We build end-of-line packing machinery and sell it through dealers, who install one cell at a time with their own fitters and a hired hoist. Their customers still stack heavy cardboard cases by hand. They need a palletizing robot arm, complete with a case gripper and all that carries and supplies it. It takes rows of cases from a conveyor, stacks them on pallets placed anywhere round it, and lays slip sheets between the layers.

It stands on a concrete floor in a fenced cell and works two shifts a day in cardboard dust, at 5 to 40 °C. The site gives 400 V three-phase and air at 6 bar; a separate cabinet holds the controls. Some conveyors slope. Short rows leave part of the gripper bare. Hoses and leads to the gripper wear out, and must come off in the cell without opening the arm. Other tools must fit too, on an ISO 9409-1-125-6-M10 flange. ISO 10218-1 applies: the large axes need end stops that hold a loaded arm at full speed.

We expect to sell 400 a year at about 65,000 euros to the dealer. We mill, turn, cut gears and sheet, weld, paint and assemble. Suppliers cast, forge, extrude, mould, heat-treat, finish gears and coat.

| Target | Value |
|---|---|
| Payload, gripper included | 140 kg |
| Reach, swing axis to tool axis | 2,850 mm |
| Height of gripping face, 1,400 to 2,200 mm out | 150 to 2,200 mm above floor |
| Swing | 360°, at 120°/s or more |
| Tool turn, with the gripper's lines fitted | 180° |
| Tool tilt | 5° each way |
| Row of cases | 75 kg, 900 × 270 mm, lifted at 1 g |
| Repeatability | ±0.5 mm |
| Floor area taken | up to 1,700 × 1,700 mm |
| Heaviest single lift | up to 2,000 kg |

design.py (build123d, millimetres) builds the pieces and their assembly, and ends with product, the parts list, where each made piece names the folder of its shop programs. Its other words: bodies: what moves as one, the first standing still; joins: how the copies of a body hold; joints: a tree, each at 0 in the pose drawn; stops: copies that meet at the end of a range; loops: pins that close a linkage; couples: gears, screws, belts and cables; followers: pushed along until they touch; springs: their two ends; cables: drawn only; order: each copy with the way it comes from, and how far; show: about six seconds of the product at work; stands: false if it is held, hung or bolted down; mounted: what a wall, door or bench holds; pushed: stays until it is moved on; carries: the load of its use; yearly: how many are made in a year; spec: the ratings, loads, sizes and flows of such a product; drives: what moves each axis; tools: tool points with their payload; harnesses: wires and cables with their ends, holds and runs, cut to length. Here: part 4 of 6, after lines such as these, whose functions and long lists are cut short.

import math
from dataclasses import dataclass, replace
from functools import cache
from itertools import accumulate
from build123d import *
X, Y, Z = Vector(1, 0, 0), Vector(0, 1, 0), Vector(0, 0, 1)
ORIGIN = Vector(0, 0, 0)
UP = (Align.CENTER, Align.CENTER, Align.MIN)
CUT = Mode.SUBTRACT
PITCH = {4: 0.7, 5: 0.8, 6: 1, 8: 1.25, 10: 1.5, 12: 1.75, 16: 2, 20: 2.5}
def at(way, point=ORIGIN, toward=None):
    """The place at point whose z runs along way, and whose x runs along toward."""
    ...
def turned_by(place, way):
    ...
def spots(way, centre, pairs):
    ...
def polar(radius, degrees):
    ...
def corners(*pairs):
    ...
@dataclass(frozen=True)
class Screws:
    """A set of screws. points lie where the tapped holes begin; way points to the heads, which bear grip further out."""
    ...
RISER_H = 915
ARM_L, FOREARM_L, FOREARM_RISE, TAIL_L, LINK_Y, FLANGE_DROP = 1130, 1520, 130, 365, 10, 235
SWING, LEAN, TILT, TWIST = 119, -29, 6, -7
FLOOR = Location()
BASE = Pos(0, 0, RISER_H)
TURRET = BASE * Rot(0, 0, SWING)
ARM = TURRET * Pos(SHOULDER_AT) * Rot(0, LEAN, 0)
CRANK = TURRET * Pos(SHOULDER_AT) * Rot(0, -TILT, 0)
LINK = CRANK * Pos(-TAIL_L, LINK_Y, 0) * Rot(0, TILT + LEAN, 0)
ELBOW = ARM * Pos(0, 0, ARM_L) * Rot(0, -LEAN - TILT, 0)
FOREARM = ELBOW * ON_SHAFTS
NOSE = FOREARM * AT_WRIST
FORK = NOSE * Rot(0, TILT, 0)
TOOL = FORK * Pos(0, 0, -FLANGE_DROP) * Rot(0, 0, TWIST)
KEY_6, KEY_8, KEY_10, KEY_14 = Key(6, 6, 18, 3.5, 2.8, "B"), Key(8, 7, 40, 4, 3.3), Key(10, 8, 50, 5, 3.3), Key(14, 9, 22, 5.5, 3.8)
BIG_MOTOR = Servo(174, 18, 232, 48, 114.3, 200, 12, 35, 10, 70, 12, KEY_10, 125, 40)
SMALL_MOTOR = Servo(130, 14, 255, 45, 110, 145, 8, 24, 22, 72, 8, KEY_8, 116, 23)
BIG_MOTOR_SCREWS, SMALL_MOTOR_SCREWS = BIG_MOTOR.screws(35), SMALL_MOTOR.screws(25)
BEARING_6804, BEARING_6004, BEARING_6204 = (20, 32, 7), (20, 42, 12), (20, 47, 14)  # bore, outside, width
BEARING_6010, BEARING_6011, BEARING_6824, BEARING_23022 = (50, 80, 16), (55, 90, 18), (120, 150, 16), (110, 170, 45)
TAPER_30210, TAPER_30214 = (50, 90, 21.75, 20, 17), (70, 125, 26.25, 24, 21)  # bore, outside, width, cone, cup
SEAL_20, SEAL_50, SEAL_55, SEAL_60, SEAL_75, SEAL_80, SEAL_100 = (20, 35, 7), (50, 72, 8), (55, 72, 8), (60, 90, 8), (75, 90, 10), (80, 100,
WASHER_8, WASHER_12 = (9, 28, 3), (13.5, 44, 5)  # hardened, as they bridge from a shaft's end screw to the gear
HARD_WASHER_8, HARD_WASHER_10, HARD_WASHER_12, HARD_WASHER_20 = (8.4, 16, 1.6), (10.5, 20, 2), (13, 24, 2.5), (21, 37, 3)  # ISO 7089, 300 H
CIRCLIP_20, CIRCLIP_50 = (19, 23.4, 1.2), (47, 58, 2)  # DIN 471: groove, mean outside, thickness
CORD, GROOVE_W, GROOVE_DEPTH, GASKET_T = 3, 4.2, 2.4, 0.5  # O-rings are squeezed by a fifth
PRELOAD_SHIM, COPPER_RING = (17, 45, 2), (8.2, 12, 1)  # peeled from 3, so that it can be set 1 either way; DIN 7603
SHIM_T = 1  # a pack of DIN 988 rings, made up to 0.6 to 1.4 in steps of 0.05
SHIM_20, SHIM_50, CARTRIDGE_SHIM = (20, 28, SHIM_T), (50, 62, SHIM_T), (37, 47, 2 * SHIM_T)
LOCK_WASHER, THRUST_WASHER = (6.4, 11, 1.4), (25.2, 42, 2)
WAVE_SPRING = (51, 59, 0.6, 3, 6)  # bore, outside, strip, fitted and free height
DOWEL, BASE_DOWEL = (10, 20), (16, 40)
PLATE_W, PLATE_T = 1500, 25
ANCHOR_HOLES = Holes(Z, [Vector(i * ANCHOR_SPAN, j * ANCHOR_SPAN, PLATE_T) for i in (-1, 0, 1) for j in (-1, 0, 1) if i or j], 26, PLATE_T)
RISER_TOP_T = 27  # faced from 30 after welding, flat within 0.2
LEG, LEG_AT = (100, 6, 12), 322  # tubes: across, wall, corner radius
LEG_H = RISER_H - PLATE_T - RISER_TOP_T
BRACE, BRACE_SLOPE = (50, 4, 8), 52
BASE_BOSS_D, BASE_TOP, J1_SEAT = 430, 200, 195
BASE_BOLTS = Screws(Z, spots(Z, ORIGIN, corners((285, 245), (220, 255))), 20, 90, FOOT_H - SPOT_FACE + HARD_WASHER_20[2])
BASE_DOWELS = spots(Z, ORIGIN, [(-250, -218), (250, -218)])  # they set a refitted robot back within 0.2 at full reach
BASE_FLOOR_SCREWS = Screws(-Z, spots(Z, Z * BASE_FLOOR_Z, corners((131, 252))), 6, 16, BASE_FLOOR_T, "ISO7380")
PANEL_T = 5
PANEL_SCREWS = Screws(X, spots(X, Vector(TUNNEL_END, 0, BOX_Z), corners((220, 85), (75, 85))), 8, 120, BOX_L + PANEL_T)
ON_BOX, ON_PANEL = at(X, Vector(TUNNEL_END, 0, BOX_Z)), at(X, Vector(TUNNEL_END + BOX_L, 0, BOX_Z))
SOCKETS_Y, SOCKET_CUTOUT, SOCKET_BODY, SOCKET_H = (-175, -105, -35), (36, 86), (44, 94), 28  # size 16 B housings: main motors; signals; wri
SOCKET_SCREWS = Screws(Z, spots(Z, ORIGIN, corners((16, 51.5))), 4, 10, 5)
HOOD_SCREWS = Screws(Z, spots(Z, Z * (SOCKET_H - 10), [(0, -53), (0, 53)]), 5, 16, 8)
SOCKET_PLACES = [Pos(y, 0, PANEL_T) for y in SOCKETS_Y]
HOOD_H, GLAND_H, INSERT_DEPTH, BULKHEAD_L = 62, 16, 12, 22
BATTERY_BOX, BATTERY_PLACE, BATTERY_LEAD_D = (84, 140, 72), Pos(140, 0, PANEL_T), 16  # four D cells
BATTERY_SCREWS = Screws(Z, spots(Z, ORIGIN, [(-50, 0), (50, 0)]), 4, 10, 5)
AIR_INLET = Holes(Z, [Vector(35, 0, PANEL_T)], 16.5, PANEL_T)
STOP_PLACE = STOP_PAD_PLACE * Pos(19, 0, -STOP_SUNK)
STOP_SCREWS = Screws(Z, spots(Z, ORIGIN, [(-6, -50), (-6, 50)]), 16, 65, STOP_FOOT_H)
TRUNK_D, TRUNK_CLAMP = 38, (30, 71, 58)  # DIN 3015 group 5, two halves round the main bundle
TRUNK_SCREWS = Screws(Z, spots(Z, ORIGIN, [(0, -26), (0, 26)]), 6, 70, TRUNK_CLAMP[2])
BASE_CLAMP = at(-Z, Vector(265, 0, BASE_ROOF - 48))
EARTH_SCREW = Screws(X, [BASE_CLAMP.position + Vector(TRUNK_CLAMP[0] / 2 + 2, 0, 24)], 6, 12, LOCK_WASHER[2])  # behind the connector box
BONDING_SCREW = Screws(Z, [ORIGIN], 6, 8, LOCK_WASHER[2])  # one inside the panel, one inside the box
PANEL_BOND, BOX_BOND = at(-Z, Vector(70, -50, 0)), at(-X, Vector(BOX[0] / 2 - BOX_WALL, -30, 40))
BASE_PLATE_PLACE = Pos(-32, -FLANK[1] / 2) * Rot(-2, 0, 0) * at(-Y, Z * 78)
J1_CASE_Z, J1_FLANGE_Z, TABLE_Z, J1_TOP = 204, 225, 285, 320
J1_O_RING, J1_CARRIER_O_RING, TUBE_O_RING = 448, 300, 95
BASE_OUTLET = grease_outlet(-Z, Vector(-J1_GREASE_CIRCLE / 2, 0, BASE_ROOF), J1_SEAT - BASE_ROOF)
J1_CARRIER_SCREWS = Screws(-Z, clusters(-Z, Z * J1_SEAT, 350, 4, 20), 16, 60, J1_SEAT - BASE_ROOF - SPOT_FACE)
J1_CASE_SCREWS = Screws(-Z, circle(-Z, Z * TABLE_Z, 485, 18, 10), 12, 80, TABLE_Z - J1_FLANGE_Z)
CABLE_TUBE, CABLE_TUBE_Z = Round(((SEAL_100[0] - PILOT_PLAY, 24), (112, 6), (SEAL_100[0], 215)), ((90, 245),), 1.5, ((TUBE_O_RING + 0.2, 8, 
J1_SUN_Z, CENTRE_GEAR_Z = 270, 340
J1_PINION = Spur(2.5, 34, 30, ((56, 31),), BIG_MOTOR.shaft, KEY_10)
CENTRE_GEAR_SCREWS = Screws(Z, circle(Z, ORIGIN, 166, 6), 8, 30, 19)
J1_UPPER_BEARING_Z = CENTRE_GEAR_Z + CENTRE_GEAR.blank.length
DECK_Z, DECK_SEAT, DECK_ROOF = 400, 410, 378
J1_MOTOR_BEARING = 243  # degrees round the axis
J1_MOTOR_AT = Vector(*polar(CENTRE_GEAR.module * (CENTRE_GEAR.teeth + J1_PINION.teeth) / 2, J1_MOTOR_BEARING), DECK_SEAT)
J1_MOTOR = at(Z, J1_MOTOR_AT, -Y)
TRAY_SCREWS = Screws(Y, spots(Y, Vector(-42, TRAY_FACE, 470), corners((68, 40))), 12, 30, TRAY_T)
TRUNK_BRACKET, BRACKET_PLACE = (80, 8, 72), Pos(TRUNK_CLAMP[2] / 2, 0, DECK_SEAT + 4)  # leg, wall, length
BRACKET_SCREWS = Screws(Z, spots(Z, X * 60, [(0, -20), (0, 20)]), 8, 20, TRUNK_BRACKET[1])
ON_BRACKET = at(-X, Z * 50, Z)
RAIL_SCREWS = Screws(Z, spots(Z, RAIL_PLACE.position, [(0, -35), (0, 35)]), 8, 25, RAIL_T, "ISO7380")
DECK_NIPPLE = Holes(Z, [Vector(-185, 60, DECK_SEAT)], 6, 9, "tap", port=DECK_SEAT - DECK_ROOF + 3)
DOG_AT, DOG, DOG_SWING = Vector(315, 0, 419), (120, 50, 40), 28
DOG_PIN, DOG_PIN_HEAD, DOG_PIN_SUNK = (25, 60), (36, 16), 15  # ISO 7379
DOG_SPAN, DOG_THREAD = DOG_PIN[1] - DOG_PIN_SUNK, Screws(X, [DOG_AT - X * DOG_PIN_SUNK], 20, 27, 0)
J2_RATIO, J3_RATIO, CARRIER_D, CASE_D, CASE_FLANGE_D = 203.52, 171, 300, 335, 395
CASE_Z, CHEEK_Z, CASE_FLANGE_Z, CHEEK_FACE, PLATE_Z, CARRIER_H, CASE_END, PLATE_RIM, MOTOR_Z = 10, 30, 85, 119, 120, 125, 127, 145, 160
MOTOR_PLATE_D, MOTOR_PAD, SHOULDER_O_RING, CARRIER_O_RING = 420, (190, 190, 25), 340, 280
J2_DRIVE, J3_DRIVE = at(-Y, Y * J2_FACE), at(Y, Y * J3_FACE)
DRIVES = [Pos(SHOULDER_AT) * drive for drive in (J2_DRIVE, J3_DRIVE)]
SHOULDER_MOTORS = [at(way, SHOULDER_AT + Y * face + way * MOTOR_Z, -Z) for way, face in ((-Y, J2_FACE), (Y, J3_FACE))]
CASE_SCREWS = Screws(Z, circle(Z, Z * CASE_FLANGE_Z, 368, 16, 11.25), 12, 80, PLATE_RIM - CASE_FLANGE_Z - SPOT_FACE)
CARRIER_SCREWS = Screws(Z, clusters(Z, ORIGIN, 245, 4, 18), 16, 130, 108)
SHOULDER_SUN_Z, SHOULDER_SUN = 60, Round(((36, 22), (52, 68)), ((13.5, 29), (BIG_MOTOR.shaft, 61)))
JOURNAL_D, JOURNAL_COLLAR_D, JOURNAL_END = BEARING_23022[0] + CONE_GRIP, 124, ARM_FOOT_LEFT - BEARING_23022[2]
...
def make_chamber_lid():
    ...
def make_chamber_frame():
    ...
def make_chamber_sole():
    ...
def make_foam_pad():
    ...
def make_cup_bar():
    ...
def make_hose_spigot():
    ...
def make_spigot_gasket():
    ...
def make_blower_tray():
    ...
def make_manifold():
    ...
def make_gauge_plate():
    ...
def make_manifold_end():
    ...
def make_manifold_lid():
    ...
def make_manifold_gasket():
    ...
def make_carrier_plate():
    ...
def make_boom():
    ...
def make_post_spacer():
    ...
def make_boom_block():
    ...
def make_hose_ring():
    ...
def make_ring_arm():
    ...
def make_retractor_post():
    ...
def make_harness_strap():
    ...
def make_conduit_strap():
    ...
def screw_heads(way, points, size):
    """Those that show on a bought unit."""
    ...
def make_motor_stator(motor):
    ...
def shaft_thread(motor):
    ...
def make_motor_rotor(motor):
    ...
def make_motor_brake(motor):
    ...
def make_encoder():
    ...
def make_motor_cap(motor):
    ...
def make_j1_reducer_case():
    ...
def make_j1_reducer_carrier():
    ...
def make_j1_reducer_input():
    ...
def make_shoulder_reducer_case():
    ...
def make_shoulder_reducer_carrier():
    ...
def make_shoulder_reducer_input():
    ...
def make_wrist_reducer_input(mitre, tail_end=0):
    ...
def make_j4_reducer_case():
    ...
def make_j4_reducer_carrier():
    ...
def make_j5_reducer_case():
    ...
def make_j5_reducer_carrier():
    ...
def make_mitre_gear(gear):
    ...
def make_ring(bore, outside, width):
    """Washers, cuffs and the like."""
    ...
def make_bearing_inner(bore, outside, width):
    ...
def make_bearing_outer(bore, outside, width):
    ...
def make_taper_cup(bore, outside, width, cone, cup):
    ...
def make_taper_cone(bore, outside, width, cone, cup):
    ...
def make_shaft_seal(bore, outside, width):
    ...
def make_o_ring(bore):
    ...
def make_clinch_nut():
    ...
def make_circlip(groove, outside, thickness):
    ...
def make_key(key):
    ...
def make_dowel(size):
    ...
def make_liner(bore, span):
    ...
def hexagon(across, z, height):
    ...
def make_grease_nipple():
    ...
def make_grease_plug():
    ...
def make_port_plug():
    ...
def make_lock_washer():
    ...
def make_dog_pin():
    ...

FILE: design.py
def make_wave_spring(bore, outside, strip, fitted, _free):
    rise = (fitted - strip) / 2
    rims = [Edge.make_spline([Vector(*polar(d / 2, a), rise + (rise + 0.1) * math.cos(math.radians(3 * a))) for a in range(0, 360, 10)], periodic=True) for d in (bore, outside)]
    with BuildPart() as spring:
        add(Solid.extrude(Face.make_surface_from_curves(*rims), Z * strip))
    return spring.part


@cache
def make_sealing_cord():
    with BuildPart() as cord:
        with BuildSketch(mode=Mode.PRIVATE) as loop:
            RectangleRounded(*cord_line())
        path = loop.sketch.wire()
        with BuildSketch(Plane(path @ 0, z_dir=path % 0)):
            Circle(CORD_GROOVE[0] / 2)
        sweep(path=path)
    return cord.part


def make_anchor():
    with BuildPart() as anchor:  # what stands above the floor: stud, washer and nut
        spin([(0, -PLATE_T), (12, -PLATE_T), (12, 0), (22, 0), (22, 4), (12, 4), (12, 36), (0, 36)])
        hexagon(36, 4, 20)
    return anchor.part


def make_buffer():
    with BuildPart() as buffer:
        barrel(Z, ORIGIN, *BUFFER, edge=4)
        barrel(-Z, ORIGIN, *BUFFER_STUD)
    return buffer.part


# ---------------------------------------------------------------- Bought: connectors, vacuum and air parts

def footed(screws, width):
    """The foot of a unit, under its two screws."""
    first, last = screws.points
    slab(at(Z, ORIGIN, (last - first).normalized()), ((last - first).length + 3 * screws.size, width, 4), screws.grip)
    machine(screws.passing())


def make_panel_socket():
    with BuildPart() as socket:
        slab(FLOOR, (SOCKET_BODY[0], SOCKET_BODY[1] + 26, 4), SOCKET_SCREWS.grip)
        slab(FLOOR, (*SOCKET_BODY, 5), SOCKET_H - 10)
        slab(FLOOR, (12, SOCKET_BODY[1] + 24, 5), SOCKET_H - 10)
        slab(FLOOR, (*SOCKET_CUTOUT, 4), SOCKET_H)
        slab(FLOOR, (SOCKET_CUTOUT[0] - 1, SOCKET_CUTOUT[1] - 1, 4), -INSERT_DEPTH)
        machine(SOCKET_SCREWS.passing(), HOOD_SCREWS.tapped())
    return socket.part


def make_hood_plug():
    with BuildPart() as hood:
        slab(Pos(0, 0, SOCKET_H - 10), (*SOCKET_BODY, 6), HOOD_H, edge=5)
        slab(Pos(0, 0, SOCKET_H - 10), (12, SOCKET_BODY[1] + 24, 5), HOOD_SCREWS.grip)
        slab(FLOOR, (*SOCKET_CUTOUT, 4), SOCKET_H, CUT)
        hexagon(32, SOCKET_H - 10 + HOOD_H, GLAND_H)
        machine(HOOD_SCREWS.passing())
    return hood.part


def make_battery_box():
    with BuildPart() as box:
        footed(BATTERY_SCREWS, 40)
        slab(FLOOR, (*BATTERY_BOX[:2], 10), BATTERY_BOX[2], edge=4)
    return box.part


def make_air_bulkhead():
    with BuildPart() as fitting:
        hexagon(22, 0, BULKHEAD_L)
        barrel(-Z, ORIGIN, 16, BULKHEAD_L)
        Cylinder(4, 2 * BULKHEAD_L, mode=CUT)
    return fitting.part


def make_bulkhead_nut():
    with BuildPart() as nut:
        hexagon(24, 0, 8)
        spin([(8, 0), (12, 0), (14, 1.6), (14, 6.4), (12, 8), (8, 8)], mode=Mode.INTERSECT)
    return nut.part


def make_trunk_clamp():
    with BuildPart() as clamp:
        slab(FLOOR, (*TRUNK_CLAMP[:2], 6), TRUNK_CLAMP[2] / 2)
        barrel(X, Vector(-TRUNK_CLAMP[0], 0, TRUNK_CLAMP[2] / 2), TRUNK_D, 2 * TRUNK_CLAMP[0], CUT)
        machine(TRUNK_SCREWS.passing())
    return clamp.part


def make_blower():
    r, motor = BLOWER_D / 2, BLOWER_MOTOR_D / 2
    outlet = Vector(-BLOWER_INLET.X, BLOWER_INLET.Y, 420)
    with BuildPart() as blower:
        spin([(0, 0), (r - 30, 0), (r - 30, 18), (r, 18), (r, BLOWER_H), (r - 14, BLOWER_H), (r - 18, BLOWER_H - 26), (motor - 16, BLOWER_H - 16), (motor - 16, BLOWER_COWL_Z),
              (motor + 2, BLOWER_COWL_Z), (motor + 2, BLOWER_TOP - 20), (motor - 18, BLOWER_TOP), (0, BLOWER_TOP)], corner=4)
        with Locations((0, 0, BLOWER_H - 30)):
            with PolarLocations(motor - 10, 40):
                Box(20, 5, BLOWER_COWL_Z - BLOWER_H + 32, align=UP)
            with PolarLocations(r - 45, 60, 3):
                Box(46, 5, 30, align=UP)
        slab(at(Y, TERMINAL_BOX_AT - Y * 60), (150, 150, 14), 68)
        slab(at(Y, TERMINAL_BOX_AT), (146, 146, 12), 10)  # the seam under the terminal box's lid
        slab(at(Y, TERMINAL_BOX_AT + Y * 10), (150, 150, 14), 35, edge=10)
        screw_heads(Y, spots(Y, TERMINAL_BOX_AT + Y * 44, corners((56, 56))), 6)
        for out in (Vector(*polar(1, 90 * k + 40)) for k in range(4)):  # the fan cowl's screws and grille
            screw_heads(out, [out * (motor + 1) + Z * (BLOWER_COWL_Z + 20)], 6)
        for slit in range(30, 100, 14):
            spin([(slit + u, BLOWER_TOP + v) for u, v in corners((4, 6))], mode=CUT)
        with Locations((0, 0, BLOWER_TOP - 6)):
            with PolarLocations(0, 4, angular_range=180):
                Box(2 * motor - 48, 6, 6, align=UP)
        slab(at(Y, Vector(-15, r - 10, BLOWER_H - 20)), (36, 32, 8), 26, edge=3)  # lifting lug
        barrel(-Y, Vector(-15, r + 16, BLOWER_H - 20), 14, 16, CUT)
        for top in (BLOWER_INLET, outlet):  # silencers
            barrel(-Z, top, 84, top.Z - 120)
        barrel(-Z, BLOWER_INLET, SPIGOT.outside[0][0], 16)
        for top in (BLOWER_INLET, outlet):
            barrel(-Z, top, 62, top.Z - 130, CUT)
        spin([(r - 90, 50), (r - 14, 50), (r - 14, 180), (r - 90, 180)], mode=CUT, corner=30)  # the side channel
        machine(BLOWER_SCREWS.tapped(), SPIGOT_SCREWS.moved(Pos(BLOWER_INLET)).tapped())
    return blower.part

def make_cuff_band():
    _, outside, width = CUFF_BAND
    with BuildPart() as band:
        add(make_ring(*CUFF_BAND))
        barrel(Y, Vector(outside / 2 + 4.5, -12, width / 2), 10, 24)  # the worm's housing and head
        prism(at(Y, Vector(outside / 2 + 4.5, 12, width / 2)), [polar(4, 60 * k) for k in range(6)], 6)
    return band.part


def make_vacuum_gauge():
    with BuildPart() as gauge:
        spin([(0, -8), (5, -8), (5, 12), (26, 12), (26, 38), (23, 38), (23, 35), (0, 35)])
        hexagon(14, 0, 12)
    return gauge.part


def make_vacuum_switch():
    with BuildPart() as switch:
        spin([(0, -10), (5, -10), (5, 8), (13, 8), (13, 46), (6, 46), (6, SWITCH_H), (0, SWITCH_H)])
        hexagon(17, 0, 8)
    return switch.part


def make_retractor():
    (back, front), r = RETRACTOR_X, RETRACTOR_D / 2
    seat = RETRACTOR_SCREWS.points[0].Y
    with BuildPart() as retractor:
        spin([(0, back), (r + 20, back), (r + 20, back + 45), (r, back + 50), (r, front - 50), (r + 10, front - 45), (r + 10, front), (0, front)], at(X), corner=2)
        slab(at(Y, Vector(0, seat, 5)), (90, 84, 8), -seat)
        for z in (-30, 30):  # guide rods
            barrel(X, Vector(back + 20, r - 4, z), 14, front - back - 40)
        barrel(X, X * back, RETRACTOR_BORE, front - back, CUT)
        barrel(X, X * SLIDER_WAY[0], SLIDER_D + 0.4, SLIDER_WAY[1] - SLIDER_WAY[0], CUT)
        machine(RETRACTOR_SCREWS.tapped())
    return retractor.part


def make_retractor_spring():
    wire, mean, coils, _ = RETRACTOR_SPRING
    height = SLIDER_WAY[1] - SLIDER_WAY[0] - SLIDER_L - wire
    with BuildPart() as spring:
        path = Edge.make_helix(height / coils, height, mean / 2, center=(0, 0, wire / 2))
        with BuildSketch(Plane(path @ 0, z_dir=path % 0)):
            Circle(wire / 2)
        sweep(path=path, is_frenet=True)
    return spring.part


def make_lifter_barrel():
    with BuildPart() as cylinder:
        spin([(ROD_D / 2 + 0.04, -18), (10, -18), (10, 0), (LIFTER_D / 2, 0), (LIFTER_D / 2, LIFTER_H - 12), (6, LIFTER_H - 12), (6, LIFTER_H), (2, LIFTER_H), (2, 30 + CUP_STROKE),
              (10.04, 30 + CUP_STROKE), (10.04, 15), (ROD_D / 2 + 0.04, 15)])
    return cylinder.part


CUP_THREAD = Screws(-Z, [Z * (30 - CUP_DROP)], 6, 8, 0)


def make_lifter_rod():
    with BuildPart() as rod:
        spin([(1.5, 30 - CUP_DROP), (ROD_D / 2, 30 - CUP_DROP), (ROD_D / 2, 15 + CUP_STROKE), (10, 15 + CUP_STROKE), (10, 30 + CUP_STROKE), (1.5, 30 + CUP_STROKE)])
        machine(CUP_THREAD.tapped())
    return rod.part


def make_suction_cup():
    r = CUP_D / 2
    with BuildPart() as cup:
        spin([(1.5, 38), (3, 38), (3, 30), (11, 30), (11, 22), (r - 4, 16), (13, 10), (r, 1), (r, 0), (r - 3, 0), (9, 9), (1.5, 12)], Pos(0, 0, -CUP_DROP))
    return cup.part


def make_ejector():
    with BuildPart() as ejector:
        footed(UNIT_SCREWS, 26)
        slab(FLOOR, (*EJECTOR[:2], 14), EJECTOR[2], edge=8)
    return ejector.part


def make_valve_block():
    long, wide, high = VALVE_BLOCK
    with BuildPart() as block:
        footed(UNIT_SCREWS, 60)
        slab(FLOOR, (long, wide, 5), high - 25)
        with GridLocations(long / 5, 0, 5, 1):
            Box(long / 5 - 3, wide - 12, high, align=UP)
    return block.part


def make_release_valve():
    r, high = RELEASE_VALVE[0] / 2, RELEASE_VALVE[1]
    with BuildPart() as valve:
        footed(UNIT_SCREWS, 50)
        spin([(0, 0), (r, 0), (r, 100), (r - 14, 110), (r - 14, high), (0, high)], corner=2)
        barrel(X, Vector(-r - 22, 0, 62), 86, 2 * r + 30, edge=4)
        barrel(Z, ORIGIN, RELEASE_PORT_D, 30, CUT)
        o_ring_groove(at(-Z), RELEASE_O_RING)
    return valve.part


# ---------------------------------------------------------------- Where the copies stand

def up(z):
    return Pos(0, 0, z)


def down(z):
    """At z, turned over about x."""
    return Pos(0, 0, z) * Rot(180, 0, 0)


def in_groove(shape):
    _, start, width = shape.grooves[0]
    return up(start + width / 2)


def half_tooth(gear, less=0):
    return Rot(0, 0, 180 / gear.teeth - less)


IN_GROOVE = up(-GROOVE_DEPTH / 2)
RISER_SIDES = [Rot(0, 0, 90 * k) for k in range(4)]
CROSSINGS = [side * Pos(0, -LEG_AT, PLATE_T + LEG_H / 2) for side in RISER_SIDES]
PANEL = BASE * ON_PANEL
DOG_PIVOT = TURRET * at(X, DOG_AT, -Z)
TO_J1_MOTOR = Vector(*polar(1, J1_MOTOR_BEARING))
J1_INPUT = TURRET * at(Z, ORIGIN, TO_J1_MOTOR)
SHOULDERS = [TURRET * drive for drive in DRIVES]
CARRIERS = [ARM * J2_DRIVE, CRANK * J3_DRIVE]
BIG_STATORS = [TURRET * motor for motor in (J1_MOTOR, *SHOULDER_MOTORS)]
BIG_ROTORS = [TURRET * at(Z, J1_MOTOR_AT, -TO_J1_MOTOR) * half_tooth(J1_PINION), *(drive * up(MOTOR_Z) for drive in SHOULDERS)]
J1_PINION_Z, WRIST_PINION_Z = -BIG_MOTOR.shoulder - J1_PINION.blank.length, -SMALL_MOTOR.shoulder - WRIST_PINION.blank.length
PINION_SCREW, SUN_SCREW = Screws(Z, [ORIGIN], 12, 25, WASHER_12[2]), Screws(Z, [ORIGIN], 12, 50, 0)
ELBOW_SIDES = [ELBOW * at(way) for way in (Y, -Y)]
PINS = [lever * at(Y, PIN_AT + Y * LINK_Y) for lever in (CRANK, ELBOW)]
PIN_BEARINGS = [pin * side for pin in PINS for side in (up(EYE_SHOULDER), down(-EYE_SHOULDER))]
CONE_BACK = EYE_SHOULDER + TAPER_30210[2]
PIN_ENDS, BOSS_ENDS = ([pin * side for pin in PINS] for side in (down(-CONE_BACK), up(LEVER_BOSS_Y - LINK_Y)))
CAPS = [LINK * cap * up(-LINK_CAP.outside[0][1]) for cap in LINK_CAPS]
ELBOW_ENDS = [side * up(ELBOW_CONE_BACK) for side in ELBOW_SIDES]
TO_PINIONS = [Vector(0, side * PINION_Y, PINION_Z).normalized() for side in (1, -1)]
SMALL_STATORS = [ELBOW * motor for motor in WRIST_MOTORS]
SMALL_ROTORS = [ELBOW * at(-X, motor.position, -way) * half_tooth(WRIST_PINION) for motor, way in zip(WRIST_MOTORS, TO_PINIONS)]
TUBE_REAR, SHAFT_REAR = (FOREARM * at(X, ORIGIN, way) for way in TO_PINIONS)
TUBE_FRONT, SHAFT_FRONT = NOSE * at(-X, ORIGIN, Y), NOSE * at(-X, ORIGIN, TO_PINIONS[1])
J4_INPUT = NOSE * at(Y, ORIGIN, -X) * half_tooth(PITCH_MITRE)
UPPER_TURN = 180 + TILT + 180 / SMALL_MITRE.teeth - math.degrees(math.atan2(PINION_Z, PINION_Y))  # each gear is turned to mesh with the one before
LOWER_TURN = 180 / CROSS_GEAR.teeth - UPPER_TURN
TRUNNIONS = [FORK * axis for axis in CROSS_AXES]
CROSS_SHAFTS = [axis * Rot(0, 0, angle) for axis, angle in zip(TRUNNIONS, (UPPER_TURN, LOWER_TURN))]
J5_INPUT = FORK * at(-Z, Z * -CROSS_DROP, -Y) * half_tooth(SMALL_MITRE, LOWER_TURN + 90)
MITRE_FRONT = SMALL_MITRE.recess[1]
CROSS_END = MITRE_FRONT + CROSS_SHAFT.length + 2 * SHAFT_SHORT
KEYED_SHAFTS = [(SHAFT_REAR * up(J5_GEAR_X), DRIVE_SHAFT_L), *((shaft * up(MITRE_FRONT + SHAFT_SHORT), CROSS_SHAFT.length) for shaft in CROSS_SHAFTS)]
SHAFT_KEYS = [*(shaft * up(z) for shaft, length in KEYED_SHAFTS for z in (SHAFT_KEY_Z, length - SHAFT_KEY_Z)),
              *(shaft * up(mitre.recess[1] + SHAFT_SHORT + SHAFT_KEY_Z) for shaft, mitre in ((J4_INPUT, PITCH_MITRE), (J5_INPUT, SMALL_MITRE)))]
MITRE_SHIMS = [*(shaft * down(SMALL_MITRE.seat) for shaft in (SHAFT_FRONT, *CROSS_SHAFTS, J5_INPUT)), J4_INPUT * down(PITCH_MITRE.seat)]
SLEEVES = [TUBE_REAR * up(SLEEVE_X), TUBE_FRONT * up(FRONT_SLEEVE_BACK)]
GEAR_ENDS = [*(rotor * down(WRIST_PINION_Z) for rotor in SMALL_ROTORS), SHAFT_REAR * down(J5_GEAR_X), SHAFT_FRONT * down(MITRE_FRONT),
             *(shaft * end for shaft in CROSS_SHAFTS for end in (down(MITRE_FRONT), up(CROSS_END))), J4_INPUT * down(PITCH_MITRE.recess[1]), J5_INPUT * down(MITRE_FRONT)]
FOREARM_MOUTHS = [FOREARM * at(X, FOREARM_ENDS[0][1]), FOREARM * at(-X, ON_TIP.position)]
NOSE_BEARING = NOSE * at(-Y) * up(NOSE_HALF - NOSE_BEARING_DEPTH)
SLEEVE_SHOULDERS = [end * up(shape.inside[0][1]) for end, shape in zip(SLEEVES, (REAR_SLEEVE, FRONT_SLEEVE))]
PLACES_6004 = [shoulder * down(0) for shoulder in SLEEVE_SHOULDERS]
PLACES_6204 = [axis * up(TRUNNION_Y + z) for axis in TRUNNIONS for z in (0, TRUNNION.length - BEARING_6204[2])]
STEADY_BEARING = TUBE_REAR * up(STEADY_X - BEARING_6804[2] / 2)
DOWELS = [FOREARM * at(X, ROOT_DOWEL), NOSE * at(X, NECK_DOWEL), TOOL * Pos(TOOL_DOWEL), *(NOSE * at(Y, p) for p in NOSE_DOWELS), *(TOOL * Pos(p) for p in (*FLANGE_DOWELS, *HEAD_DOWELS, *BEAM_DOWELS))]
BLOWER, ON_MANIFOLD = TURRET * Pos(BLOWER_AT), TURRET * MANIFOLD_PLACE
SPIGOTS = [ON_MANIFOLD * MANIFOLD_INLET, TOOL * GRIPPER_INLET, BLOWER * Pos(BLOWER_INLET)]
RINGS = [ELBOW * ELBOW_RING, FOREARM * PLATE_RING, *(FOREARM * ring for ring in BOOM_RINGS)]
STRAPS = [TURRET * CHEEK_STRAP, *(ARM * strap for strap in ARM_STRAPS), ELBOW * ELBOW_STRAP]
CONDUIT_STRAPS = [FOREARM * CARRIER_STRAP, TOOL * HEAD_STRAP]
TRUNK_CLAMPS = [BASE * BASE_CLAMP, TURRET * BRACKET_PLACE * ON_BRACKET]
BONDS = [PANEL * PANEL_BOND, BASE * ON_BOX * BOX_BOND]
BUFFERS = [frame * seat for frame, seats in ((ARM, ELBOW_BUFFERS[::-1]), (TURRET, DOG_BUFFERS)) for seat in seats]
CRUSH_CUPS = [frame * seat for frame, seats in ((ARM, J2_CUPS), (CRANK, J3_CUPS)) for seat in seats]
FOOT_BEARING = ARM * at(Y, Y * JOURNAL_END)
SLIDER = FOREARM * at(X, RETRACTOR_AT + X * SLIDER_WAY[0])
NIPPLES = [frame * at(seat.way, seat.points[0]) for frame, seat in ((TURRET, DECK_NIPPLE), (SHOULDERS[0], PLATE_NIPPLE), (SHOULDERS[1], PLATE_NIPPLE), (ELBOW, CASE_NIPPLE), (NOSE, NOSE_NIPPLE),
                                                                    (FORK, FORK_NIPPLE), (FORK, CHEEK_NIPPLE), *((ARM, seat) for seat in ELBOW_NIPPLES), *((cap, CAP_NIPPLE) for cap in CAPS))]
OUTLETS = [frame * at(seat.way, seat.points[0]) for frame, seat in ((BASE, BASE_OUTLET), (ARM, ARM_OUTLET), (CRANK, CRANK_OUTLET), (ELBOW, CASE_OUTLET), (FORK, FORK_OUTLET),
                                                                    (FORK * ON_J4_CASE, COVER_OUTLET), (FORK, CHEEK_OUTLET), *((ARM, seat) for seat in ELBOW_OUTLETS), *((LINK, seat) for seat in LINK_OUTLETS))]


def lining(straps, liner):
    return [strap * at(X, Vector(-LINER_L / 2, 0, liner[1] / 2)) * make_liner(*liner) for strap in straps]


def each(places, piece):
    return [place * piece for place in places]


if __name__ == "__main__":
    assembly = Compound(children=[
        FLOOR * make_floor_plate(),  # Floor plate-1
        *each([Pos(p) for p in ANCHOR_HOLES.points], make_anchor()),  # Anchor
        *each([side * Pos(LEG_AT, LEG_AT, PLATE_T) for side in RISER_SIDES], make_riser_leg()),  # Riser leg
        *each([middle * Rot(0, -BRACE_SLOPE, 0) for middle in CROSSINGS], make_riser_brace()),  # Riser brace
        *each([middle * Rot(0, 0, 180) * Rot(0, half - BRACE_SLOPE, 0) for middle in CROSSINGS for half in (0, 180)], make_riser_half_brace()),  # Riser half brace
        up(RISER_H - RISER_TOP_T) * make_riser_top(),  # Riser top-1
        *each([BASE * Pos(p) * up(-BASE_DOWEL[1] / 2) for p in BASE_DOWELS], make_dowel(BASE_DOWEL)),  # Base dowel
        BASE * make_base(),  # Base-1
        BASE * make_base_floor(),  # Base floor-1
        *BASE_FLOOR_SCREWS.fitted(BASE),  # Floor screw
        *BASE_BOLTS.fitted(BASE),  # Base bolt
        *each([BASE * Pos(p) * down(BASE_BOLTS.grip) for p in BASE_BOLTS.points], make_ring(*HARD_WASHER_20)),  # Base washer
        *each([BASE * BASE_PLATE_PLACE, ARM * ARM_PLATE_PLACE], make_rating_plate()),  # Rating plate
        BASE * ON_BOX * make_connector_box(),  # Connector box-1
        PANEL * make_connector_panel(),  # Connector panel-1
        *PANEL_SCREWS.fitted(BASE),  # Panel screw
        *each([PANEL * place for place in SOCKET_PLACES], make_panel_socket()),  # Panel socket
        *each([PANEL * place for place in SOCKET_PLACES], make_hood_plug()),  # Hood plug
        *HOOD_SCREWS.fitted(*(PANEL * place for place in SOCKET_PLACES)),  # Hood screw
        PANEL * BATTERY_PLACE * make_battery_box(),  # Battery box-1
        *SOCKET_SCREWS.fitted(*(PANEL * place for place in SOCKET_PLACES)),  # Socket screw
        *BATTERY_SCREWS.fitted(PANEL * BATTERY_PLACE),  # Socket screw
        PANEL * Pos(AIR_INLET.points[0]) * make_air_bulkhead(),  # Air bulkhead-1
        PANEL * Pos(AIR_INLET.points[0]) * down(-PANEL_T) * make_bulkhead_nut(),  # Bulkhead nut-1
        BASE * STOP_PLACE * make_stop_block(),  # Stop block-1
        *STOP_SCREWS.fitted(BASE * STOP_PLACE),  # Stop screw
        *each([BASE * at(X, EARTH_SCREW.points[0]), *BONDS], make_lock_washer()),  # Earth lock washer
        *BONDING_SCREW.fitted(*BONDS),  # Bonding screw
        *EARTH_SCREW.fitted(BASE),  # Earth screw
        TURRET * BRACKET_PLACE * make_trunk_bracket(),  # Trunk bracket-1
        *BRACKET_SCREWS.fitted(TURRET * BRACKET_PLACE),  # Bracket screw
        *each([clamp * half for half in (up(0), down(TRUNK_CLAMP[2])) for clamp in TRUNK_CLAMPS], make_trunk_clamp()),  # Trunk clamp
        *TRUNK_SCREWS.fitted(*TRUNK_CLAMPS),  # Clamp screw
        BASE * up(CABLE_TUBE_Z) * make_cable_tube(),  # Cable tube-1
        BASE * up(CABLE_TUBE_Z) * in_groove(CABLE_TUBE) * make_o_ring(TUBE_O_RING),  # Tube O-ring-1
        BASE * down(J1_SEAT) * IN_GROOVE * make_o_ring(J1_CARRIER_O_RING),  # J1 carrier O-ring-1
        BASE * make_j1_reducer_carrier(),  # J1 reducer carrier-1
        TURRET * make_j1_reducer_case(),  # J1 reducer case-1
        J1_INPUT * up(J1_SUN_Z) * make_j1_reducer_input(),  # J1 reducer input-1
        *J1_CARRIER_SCREWS.fitted(BASE),  # J1 carrier screw
        *J1_CASE_SCREWS.fitted(TURRET),  # J1 case screw
        TURRET * up(TABLE_Z) * IN_GROOVE * make_o_ring(J1_O_RING),  # J1 O-ring-1
        *each([BASE * up(z) for z in (J1_SUN_Z, J1_UPPER_BEARING_Z)], make_bearing_inner(*BEARING_6824)),  # Inner ring 6824
        *each([BASE * up(z) for z in (J1_SUN_Z, J1_UPPER_BEARING_Z)], make_bearing_outer(*BEARING_6824)),  # Outer ring 6824
        J1_INPUT * up(CENTRE_GEAR_Z) * make_centre_gear(),  # Centre gear-1
        *CENTRE_GEAR_SCREWS.fitted(J1_INPUT * up(CENTRE_GEAR_Z)),  # Centre gear screw
        TURRET * make_turret(),  # Turret-1
        TURRET * make_cable_rail(),  # Cable rail-1
        *RAIL_SCREWS.fitted(TURRET),  # Rail screw
        DOG_PIVOT * up((DOG_SPAN - DOG[2]) / 2) * make_stop_dog(),  # Stop dog-1
        *each([DOG_PIVOT, DOG_PIVOT * down(DOG_SPAN)], make_ring(*THRUST_WASHER)),  # Dog washer
        DOG_PIVOT * up(-DOG_PIN_SUNK) * make_dog_pin(),  # Dog pin-1
        TURRET * down(DECK_SEAT - 4) * make_shaft_seal(*SEAL_100),  # Cable tube seal-1
        *each(BIG_STATORS, make_motor_stator(BIG_MOTOR)),  # Main motor stator
        *each(BIG_ROTORS, make_motor_rotor(BIG_MOTOR)),  # Main motor rotor
        *each(BIG_STATORS, make_motor_brake(BIG_MOTOR)),  # Main motor brake
        *each([motor * up(BIG_MOTOR.body) for motor in BIG_STATORS], make_encoder()),  # Main motor encoder
        *each(BIG_STATORS, make_motor_cap(BIG_MOTOR)),  # Main motor cap
        *each([motor * down(0) * IN_GROOVE for motor in BIG_STATORS], make_o_ring(BIG_MOTOR.o_ring)),  # Main motor O-ring
        *BIG_MOTOR_SCREWS.fitted(*BIG_STATORS),  # Main motor screw
        BIG_ROTORS[0] * up(J1_PINION_Z) * make_j1_pinion(),  # J1 pinion-1
        BIG_ROTORS[0] * down(J1_PINION_Z) * make_ring(*WASHER_12),  # Pinion washer-1
        *PINION_SCREW.fitted(BIG_ROTORS[0] * down(J1_PINION_Z)),  # Pinion screw
        SHOULDERS[0] * make_shoulder_reducer_case(),  # J2 reducer case-1
        CARRIERS[0] * make_shoulder_reducer_carrier(),  # J2 reducer carrier-1
        SHOULDERS[0] * up(SHOULDER_SUN_Z) * make_shoulder_reducer_input(),  # J2 reducer input-1
        SHOULDERS[1] * make_shoulder_reducer_case(),  # J3 reducer case-1
        CARRIERS[1] * make_shoulder_reducer_carrier(),  # J3 reducer carrier-1
        SHOULDERS[1] * up(SHOULDER_SUN_Z) * make_shoulder_reducer_input(),  # J3 reducer input-1

        *each([carrier * down(0) * IN_GROOVE for carrier in CARRIERS], make_o_ring(CARRIER_O_RING)),  # Carrier O-ring
        *SUN_SCREW.fitted(*(drive * down(SHOULDER_SUN_Z) for drive in SHOULDERS)),  # Input gear screw
        *CARRIER_SCREWS.fitted(*CARRIERS),  # Carrier screw
        *each([drive * up(PLATE_Z) * IN_GROOVE for drive in SHOULDERS], make_o_ring(SHOULDER_O_RING)),  # Shoulder O-ring
        *each(SHOULDERS, make_motor_plate()),  # Motor plate
        *CASE_SCREWS.fitted(*SHOULDERS),  # Case screw
        ARM * make_lower_arm(),  # Lower arm-1
        *each(BUFFERS, make_buffer()),  # Buffer
        *each([seat * CUP_FACING for seat in CRUSH_CUPS], make_crush_cup()),  # Crush cup
        *CRUSH_SCREW.fitted(*CRUSH_CUPS),  # Crush cup screw
        FOOT_BEARING * make_bearing_inner(*BEARING_23022),  # Inner ring 23022-1
        FOOT_BEARING * make_bearing_outer(*BEARING_23022),  # Outer ring 23022-1
        CRANK * make_crank(),  # Crank-1
        LINK * make_link(),  # Link-1
        *each([pin * up(PRELOAD_SHIM[2] - CONE_BACK) for pin in PINS], make_link_pin()),  # Link pin
        *each(PIN_BEARINGS, make_taper_cup(*TAPER_30210)),  # Cup 30210
        *each(PIN_BEARINGS, make_taper_cone(*TAPER_30210)),  # Cone 30210
        *each([pin * down(EYE_HALF) for pin in PINS], make_shaft_seal(*SEAL_75)),  # Link seal
        *each(PIN_ENDS, make_pin_end_plate()),  # Pin end plate
        *each([end * down(0) for end in PIN_ENDS], make_ring(*PRELOAD_SHIM)),  # Preload shim
        *END_SCREW.fitted(*PIN_ENDS, *(end * up(ELBOW_END_PLATE.length - END_SCREW.grip) for end in ELBOW_ENDS)),  # End screw
        *each(BOSS_ENDS, make_boss_plate()),  # Boss plate
        *BOSS_SCREW.fitted(*BOSS_ENDS),  # Boss screw
        *each(CAPS, make_link_cap()),  # Link cap
        *each([cap * in_groove(LINK_CAP) for cap in CAPS], make_o_ring(CAP_O_RING)),  # Cap O-ring
        *LINK_CAP_SCREWS.fitted(*(LINK * cap for cap in LINK_CAPS)),  # Link cap screw
        ELBOW * make_elbow_housing(),  # Elbow housing-1
        ELBOW_SIDES[0] * up(-ELBOW_SHAFT.length / 2) * make_elbow_shaft(),  # Elbow shaft-1
        *each([side * up(HUB_HALF) for side in ELBOW_SIDES], make_ring(*ELBOW_SPACER)),  # Elbow spacer
        *each([side * up(HUB_HALF + ELBOW_SPACER[2]) for side in ELBOW_SIDES], make_ring(*ELBOW_SHIM)),  # Elbow shim
        *each([side * up(ELBOW_CUP_Y) for side in ELBOW_SIDES], make_taper_cup(*TAPER_30214)),  # Cup 30214
        *each([side * up(ELBOW_CUP_Y) for side in ELBOW_SIDES], make_taper_cone(*TAPER_30214)),  # Cone 30214
        *each([side * up(ELBOW_SEAL_Y) for side in ELBOW_SIDES], make_shaft_seal(*SEAL_80)),  # Elbow seal
        *each(ELBOW_ENDS, make_elbow_end_plate()),  # Elbow end plate
        *each([ARM * cover for cover in ELBOW_COVERS], make_elbow_gasket()),  # Elbow gasket
        *each([ARM * cover * up(GASKET_T) for cover in ELBOW_COVERS], make_elbow_cover()),  # Elbow cover
        *ELBOW_COVER_SCREWS.fitted(*(ARM * cover for cover in ELBOW_COVERS)),  # Elbow cover screw
        *each(SMALL_STATORS, make_motor_stator(SMALL_MOTOR)),  # Wrist motor stator
        *each(SMALL_ROTORS, make_motor_rotor(SMALL_MOTOR)),  # Wrist motor rotor
        *each(SMALL_STATORS, make_motor_brake(SMALL_MOTOR)),  # Wrist motor brake
        *each([motor * up(SMALL_MOTOR.body) for motor in SMALL_STATORS], make_encoder()),  # Wrist motor encoder
        *each(SMALL_STATORS, make_motor_cap(SMALL_MOTOR)),  # Wrist motor cap
        *each([motor * down(0) * IN_GROOVE for motor in SMALL_STATORS], make_o_ring(SMALL_MOTOR.o_ring)),  # Wrist motor O-ring
        *SMALL_MOTOR_SCREWS.fitted(*SMALL_STATORS),  # Wrist motor screw
        *each([SMALL_ROTORS[0] * up(WRIST_PINION_Z), SMALL_ROTORS[1] * down(-SMALL_MOTOR.shoulder)], make_wrist_pinion()),  # Wrist pinion
        FOREARM * make_forearm(),  # Forearm-1
        *ROOT_SCREWS.fitted(FOREARM),  # Root screw
        *each([FOREARM * seat for seat in FLANGE_WASHERS], make_ring(*HARD_WASHER_12)),  # Flange washer
        *each([face * IN_GROOVE for face in (ELBOW * at(X, ROOT_CENTRE), NOSE * at(-X, X * -NECK_L))], make_o_ring(SPIGOT_D)),  # Forearm O-ring
        *each([hole * up(-DOWEL[1] / 2) for hole in DOWELS], make_dowel(DOWEL)),  # Dowel
        SLEEVES[0] * make_rear_sleeve(),  # Rear sleeve-1
        *each([TUBE_REAR * end for end in (up(TUBE_X), down(2 * STEADY_X - TUBE_X))], make_drive_tube()),  # Drive tube
        TUBE_REAR * up(STEADY_X - STEADY_RING.length / 2) * make_steady_ring(),  # Steady ring-1
        SLEEVES[1] * make_front_sleeve(),  # Front sleeve-1
        *each([end * key_place(KEY_14, J4_GEAR.bore, SLEEVE_KEY_Z) for end in SLEEVES], make_key(KEY_14)),  # Sleeve key
        TUBE_REAR * up(J4_GEAR_X) * make_j4_gear(),  # J4 gear-1
        TUBE_REAR * up(J4_GEAR_X + J4_GEAR.blank.length) * make_wave_spring(*WAVE_SPRING),  # Wave spring-1
        TUBE_REAR * down(J4_GEAR_X) * make_circlip(*CIRCLIP_50),  # Rear circlip-1
        TUBE_FRONT * make_mitre_gear(TUBE_MITRE),  # Tube mitre gear-1
        *each([TUBE_FRONT * down(z) for z in (TUBE_MITRE.seat, TUBE_MITRE.recess[1])], make_ring(*SHIM_50)),  # Tube shim
        TUBE_FRONT * down(TUBE_MITRE.recess[1] - SHIM_T) * make_circlip(*CIRCLIP_50),  # Front circlip-1
        KEYED_SHAFTS[0][0] * make_drive_shaft(),  # Drive shaft-1
        SHAFT_REAR * up(J5_GEAR_X) * make_j5_gear(),  # J5 gear-1
        *each([SHAFT_REAR * up(J5_GEAR_X + J5_GEAR.blank.length), *MITRE_SHIMS], make_ring(*SHIM_20)),  # Shaft shim
        *each([SHAFT_FRONT, J5_INPUT], make_mitre_gear(SMALL_MITRE)),  # Small mitre gear
        *each(CROSS_SHAFTS, make_mitre_gear(CROSS_MITRE)),  # Cross mitre gear
        *each([place * key_place(KEY_6, SMALL_MITRE.bore, 0) for place in SHAFT_KEYS], make_key(KEY_6)),  # Shaft key
        *each(GEAR_ENDS, make_ring(*WASHER_8)),  # Gear washer
        *GEAR_SCREW.fitted(*GEAR_ENDS),  # Gear screw
        *each(FOREARM_MOUTHS, make_bearing_inner(*BEARING_6010)),  # Inner ring 6010
        *each(FOREARM_MOUTHS, make_bearing_outer(*BEARING_6010)),  # Outer ring 6010
        *each(PLACES_6004, make_bearing_inner(*BEARING_6004)),  # Inner ring 6004
        *each(PLACES_6004, make_bearing_outer(*BEARING_6004)),  # Outer ring 6004
        *each([shoulder * down(INNER_SEAL_SEAT[1]) for shoulder in SLEEVE_SHOULDERS], make_shaft_seal(*SEAL_20)),  # Drive shaft seal
        STEADY_BEARING * make_bearing_inner(*BEARING_6804),  # Inner ring 6804-1
        STEADY_BEARING * make_bearing_outer(*BEARING_6804),  # Outer ring 6804-1
        *each([STEADY_BEARING * side for side in (down(0), up(BEARING_6804[2]))], make_circlip(*CIRCLIP_20)),  # Steady circlip
        *each(PLACES_6204, make_bearing_inner(*BEARING_6204)),  # Inner ring 6204
        *each(PLACES_6204, make_bearing_outer(*BEARING_6204)),  # Outer ring 6204
        *each([place * down(0) for place in PLACES_6204[1::2]], make_ring(*CARTRIDGE_SHIM)),  # Cartridge shim
        FOREARM_MOUTHS[0] * down(FOREARM_SEAL_DEPTH) * make_shaft_seal(*SEAL_50),  # Forearm seal-1
        FOREARM_MOUTHS[1] * down(FOREARM_SEAL_DEPTH) * make_shaft_seal(*SEAL_55),  # Tip seal-1
        FOREARM * ON_TIP * make_bearing_retainer(),  # Bearing retainer-1
        *RETAINER_SCREWS.fitted(FOREARM * ON_TIP),  # Retainer screw
        NOSE * make_wrist_nose(),  # Wrist nose-1
        *NECK_SCREWS.fitted(NOSE),  # Neck screw
        NOSE_BEARING * make_bearing_inner(*BEARING_6011),  # Inner ring 6011-1
        NOSE_BEARING * make_bearing_outer(*BEARING_6011),  # Outer ring 6011-1
        NOSE * at(Y, Y * -NOSE_HALF) * make_shaft_seal(*SEAL_60),  # Nose seal-1
        NOSE * make_j4_reducer_carrier(),  # J4 reducer carrier-1
        FORK * make_j4_reducer_case(),  # J4 reducer case-1
        J4_INPUT * make_wrist_reducer_input(PITCH_MITRE, J4_CASE_END),  # J4 reducer input-1
        J4_INPUT * make_mitre_gear(PITCH_MITRE),  # Pitch mitre gear-1
        *J4_CARRIER_SCREWS.fitted(NOSE),  # J4 carrier screw
        *J4_CASE_SCREWS.fitted(FORK),  # J4 case screw
        FORK * make_wrist_fork(),  # Wrist fork-1
        FORK * ON_J4_CASE * IN_GROOVE * make_o_ring(J4_O_RING),  # J4 O-ring-1
        FORK * ON_J4_CASE * make_wrist_cover(),  # Wrist cover-1
        *WRIST_COVER_SCREWS.fitted(FORK * ON_J4_CASE),  # Wrist cover screw
        *each([axis * up(TRUNNION_Y) for axis in TRUNNIONS], make_trunnion()),  # Trunnion
        *TRUNNION_SCREWS.fitted(*TRUNNIONS),  # Trunnion screw
        *each([axis * up(TRUNNION_Y) * in_groove(TRUNNION) for axis in TRUNNIONS], make_o_ring(TRUNNION_O_RING)),  # Trunnion O-ring
        *each([shaft for shaft, _ in KEYED_SHAFTS[1:]], make_cross_shaft()),  # Cross shaft
        *each([shaft * down(CROSS_END) for shaft in CROSS_SHAFTS], make_cross_gear()),  # Cross gear
        FORK * make_gear_cover_gasket(),  # Gear cover gasket-1
        FORK * make_gear_cover(),  # Gear cover-1
        *GEAR_COVER_SCREWS.fitted(FORK),  # Gear cover screw
        FORK * make_j5_reducer_case(),  # J5 reducer case-1
        TOOL * make_j5_reducer_carrier(),  # J5 reducer carrier-1
        J5_INPUT * make_wrist_reducer_input(SMALL_MITRE),  # J5 reducer input-1
        FORK * up(J5_FACE) * IN_GROOVE * make_o_ring(J5_O_RING),  # J5 O-ring-1
        *J5_CASE_SCREWS.fitted(FORK),  # J5 case screw
        TOOL * make_tool_flange(),  # Tool flange-1
        *TOOL_FLANGE_SCREWS.fitted(TOOL),  # Flange screw
        *each(NIPPLES, make_grease_nipple()),  # Grease nipple
        *each(OUTLETS, make_grease_plug()),  # Grease plug
        *each(STRAPS, make_harness_strap()),  # Harness strap
        *each(CONDUIT_STRAPS, make_conduit_strap()),  # Conduit strap
        *lining(STRAPS, HARNESS_LINER),  # Harness liner
        *lining(CONDUIT_STRAPS, CONDUIT_LINER),  # Conduit liner
        *STRAP_SCREWS.fitted(*STRAPS, *CONDUIT_STRAPS),  # Strap screw
        TURRET * make_blower_tray(),  # Blower tray-1
        *TRAY_SCREWS.fitted(TURRET),  # Tray screw
        BLOWER * make_blower(),  # Blower-1
        *BLOWER_SCREWS.fitted(BLOWER),  # Tray screw
        ON_MANIFOLD * make_manifold(),  # Manifold-1
        *each([ON_MANIFOLD * end for end in MANIFOLD_ENDS], make_manifold_end()),  # Manifold end
        *each([ON_MANIFOLD * end for end in MANIFOLD_ENDS], make_manifold_gasket()),  # Manifold gasket
        *each([ON_MANIFOLD * end for end in MANIFOLD_ENDS], make_manifold_lid()),  # Manifold lid
        *MANIFOLD_LID_SCREWS.fitted(*(ON_MANIFOLD * end for end in MANIFOLD_ENDS)),  # Manifold screw
        ON_MANIFOLD * ON_GAUGE * make_vacuum_gauge(),  # Vacuum gauge-1
        ON_MANIFOLD * ON_GAUGE * make_gauge_plate(),  # Gauge plate-1
        *GAUGE_PLATE_SCREWS.fitted(ON_MANIFOLD * ON_GAUGE),  # Manifold side screw
        *BLANKING_SCREWS.fitted(ON_MANIFOLD * ON_GAUGE),  # Manifold side screw
        *each(SPIGOTS, make_spigot_gasket()),  # Spigot gasket
        *each([spigot * up(GASKET_T) for spigot in SPIGOTS], make_hose_spigot()),  # Hose spigot
        *SPIGOT_SCREWS.fitted(*SPIGOTS),  # Spigot screw
        *each([spigot * up(CUFF_Z) for spigot in SPIGOTS[:2]], turning(CUFF)),  # Hose cuff
        *each([spigot * up(BAND_Z) for spigot in SPIGOTS[:2]], make_cuff_band()),  # Cuff band
        *each([spigot * up(SWIVEL_Z) for spigot in SPIGOTS[:2]], turning(CUFF_SWIVEL)),  # Cuff swivel
        FOREARM * make_carrier_plate(),  # Carrier plate-1
        *PAD_SCREWS.fitted(FOREARM),  # Pad screw
        *RING_SCREWS.fitted(RINGS[1]),  # Plate ring screw
        *each([FOREARM * block for block in BOOM_BLOCKS], make_boom_block()),  # Boom block
        *BOOM_BLOCK_SCREWS.fitted(*(FOREARM * block for block in BOOM_BLOCKS)),  # Block screw
        FOREARM * make_boom(),  # Boom-1
        *BOOM_LOCK_SCREW.fitted(*(FOREARM * block for block in BOOM_BLOCKS)),  # Pad screw
        *each(RINGS, make_hose_ring()),  # Hose ring
        *BOOM_RING_SCREWS.fitted(*RINGS[2:]),  # Boom ring screw
        ELBOW * make_ring_arm(),  # Ring arm-1
        *RING_ARM_SCREWS.fitted(ELBOW),  # Ring arm screw
        *ELBOW_RING_SCREWS.fitted(RINGS[0]),  # Elbow ring screw
        FOREARM * make_post_spacer(),  # Post spacer-1
        FOREARM * make_retractor_post(),  # Retractor post-1
        *POST_SCREWS.fitted(FOREARM),  # Post screw
        FOREARM * Pos(RETRACTOR_AT) * make_retractor(),  # Retractor-1
        SLIDER * make_ring(CONDUIT_D, SLIDER_D, SLIDER_L),  # Retractor slider-1
        SLIDER * up(SLIDER_L) * make_retractor_spring(),  # Retractor spring-1
        *RETRACTOR_SCREWS.fitted(FOREARM * Pos(RETRACTOR_AT)),  # Retractor screw
        TOOL * up(-ADAPTER_T) * make_tool_adapter(),  # Tool adapter-1
        TOOL * make_head_plate(),  # Head plate-1
        *TOOL_SCREWS.fitted(TOOL),  # Tool screw
        *each([TOOL * Pos(p) * down(BEAM_TOP) for p in TOOL_SCREWS.points], make_ring(*HARD_WASHER_10)),  # Tool washer
        *each([TOOL * Rot(0, 0, side) * ON_BEAM for side in (0, 180)], make_gripper_beam()),  # Gripper beam
        *BEAM_SCREWS.fitted(TOOL),  # Beam screw
        *each([TOOL * Pos(p) * up(HEAD_PLATE_T) for p in BEAM_SCREWS.points], make_ring(*HARD_WASHER_8)),  # Beam washer
        TOOL * make_chamber_lid(),  # Chamber lid-1
        *LID_SCREWS.fitted(TOOL),  # Lid screw
        *each([TOOL * at(-Z, p - Z * LID_T) for p in LID_SCREWS.points], make_ring(*COPPER_RING)),  # Sealing ring
        TOOL * make_chamber_frame(),  # Chamber frame-1
        *each([TOOL * face * up(CORD_GROOVE[0] / 2 - CORD_GROOVE[1]) for face in (up(FRAME_TOP), down(SOLE_TOP))], make_sealing_cord()),  # Sealing cord
        TOOL * make_chamber_sole(),  # Chamber sole-1
        *SOLE_SCREWS.fitted(TOOL),  # Sole screw
        *each([TOOL * Pos(p) for p in SOLE_SCREWS.points], make_ring(*SOLE_SLEEVE)),  # Sole sleeve
        *each([TOOL * at(-Z, p - Z * SOLE_T) for p in SOLE_SCREWS.points], make_clinch_nut()),  # Clinch nut
        *each([TOOL * up(SOLE_TOP - SOLE_T - FOAM_T * (k + 1)) for k in range(FOAM_LAYERS)], make_foam_pad()),  # Foam pad

        *each([TOOL * bar for bar in CUP_BARS], make_cup_bar()),  # Cup bar
        *CUP_BAR_SCREWS.fitted(*(TOOL * bar for bar in CUP_BARS)),  # Cup bar screw
        *each([TOOL * place for place in LIFTERS], make_lifter_barrel()),  # Lifter barrel
        *each([TOOL * place for place in LIFTERS], make_lifter_rod()),  # Lifter rod
        *each([TOOL * place for place in LIFTERS], make_suction_cup()),  # Suction cup
        *each([TOOL * place for place in EJECTORS], make_ejector()),  # Ejector
        TOOL * VALVE_BLOCK_PLACE * make_valve_block(),  # Valve block-1
        TOOL * RELEASE_PLACE * make_release_valve(),  # Release valve-1
        TOOL * RELEASE_PLACE * down(0) * IN_GROOVE * make_o_ring(RELEASE_O_RING),  # Valve O-ring-1
        *UNIT_SCREWS.fitted(*(TOOL * place for place in (*EJECTORS, VALVE_BLOCK_PLACE, RELEASE_PLACE))),  # Unit screw
        TOOL * Pos(SWITCH_SEAT.points[0]) * make_vacuum_switch(),  # Vacuum switch-1
        *each([TOOL * Pos(p) for p in SPARE_PORTS.points], make_port_plug()),  # Port plug
    ])


# ---------------------------------------------------------------- The product

def n(piece, *numbers):
    """Names of copies; a pair stands for first to last."""
    return [f"{piece}-{k}" for item in numbers or (1,) for k in (range(item[0], item[1] + 1) if isinstance(item, tuple) else (item,))]


def one(*pieces, number=1):
    return [f"{piece}-{number}" for piece in pieces]


def point(frame, *p):
    return [round(v, 3) for v in (frame * Pos(*p or ORIGIN)).position]


def way(frame, direction=Z):
    return [round(v, 6) for v in turned_by(frame, Vector(direction))]


def made(material, finish, *names):
    return {name: {"folder": name.lower().replace(" ", "_"), "material": material, "finish": finish} for name in names}


def unit(name, material, finish, grams, *screws):
    return {"bought": name, "material": material, "finish": finish, "grams": grams, **({"threads": [t for s in screws for t in s.threads()]} if screws else {})}


def stud(d, start, end, fine=0):
    return {"threads": [{"male": True, "d": d, "pitch": fine or PITCH[d], "from": [0, 0, start], "to": [0, 0, end]}]}


def servo(prefix, name, motor, stator, rotor, brake):
    return {f"{prefix} stator": unit(name, "steel", "black paint", stator), f"{prefix} rotor": unit(name, "steel", "ground steel", rotor, shaft_thread(motor)),
            f"{prefix} brake": unit(name, "steel", "zinc steel", brake), f"{prefix} encoder": unit(name, "FR4", "green plastic", 160), f"{prefix} cap": unit(name, "PBT-GF30", "#c8102e plastic", 140)}


def bearing(names, title, grams):
    return {name: unit(title, "bearing steel 100Cr6", "ground steel", g) for name, g in zip(names, grams)}


def hinge(name, on, moves, frame, axis=Z, **more):
    return {"name": name, "type": "hinge", "on": on, "moves": moves, "at": point(frame), "axis": way(frame, axis), **more}


def put(copies, frame=None, direction=Z, travel=150):
    return {"put": copies, **({"from": way(frame, direction), "travel": travel} if frame else {})}


def led(copies, frame, *moves):
    return {"put": copies, "path": [way(frame, move) for move in moves]}


def group(name, *steps):
    return {"group": name, "steps": list(steps)}


def stack(frame, direction, *copies, travel=150):
    """One step after another, all from one side."""
    return [put(c if isinstance(c, list) else [c], frame, direction, travel) for c in copies]


def motor_parts(prefix, k):
    return one(*(f"{prefix} {part}" for part in ("stator", "brake", "encoder", "cap")), number=k)


def rings(size, k):
    return one(f"Inner ring {size}", f"Outer ring {size}", number=k)


def gear_end(k):
    return one("Gear washer", "Gear screw", number=k)


def twelve(k):
    return (12 * k - 11, 12 * k)


def four(k):
    return (4 * k - 3, 4 * k)


def two(k):
    return (2 * k - 1, 2 * k)


YELLOW, DARK, GREY, LIGHT = "#f2d000 paint", "#3c403e paint", "#8b8f90 paint", "#a9a9ae paint"
# The reducers are built to the robot maker's order: their class gives the rating, not the sizes.
J1_REDUCER = "sealed hollow two-stage cycloidal reducer, RV-500C class, 37.34:1, 4900 N m"
SHOULDER_REDUCERS = {axis: f"sealed two-stage cycloidal reducer, RV-{size} class, {ratio}:1, {torque} N m"
                     for axis, size, ratio, torque in (("J2", 700, J2_RATIO, 6860), ("J3", 550, J3_RATIO, 5390))}
J4_REDUCER = "sealed two-stage cycloidal reducer with input shaft, RV-80N class, 121:1, 784 N m"
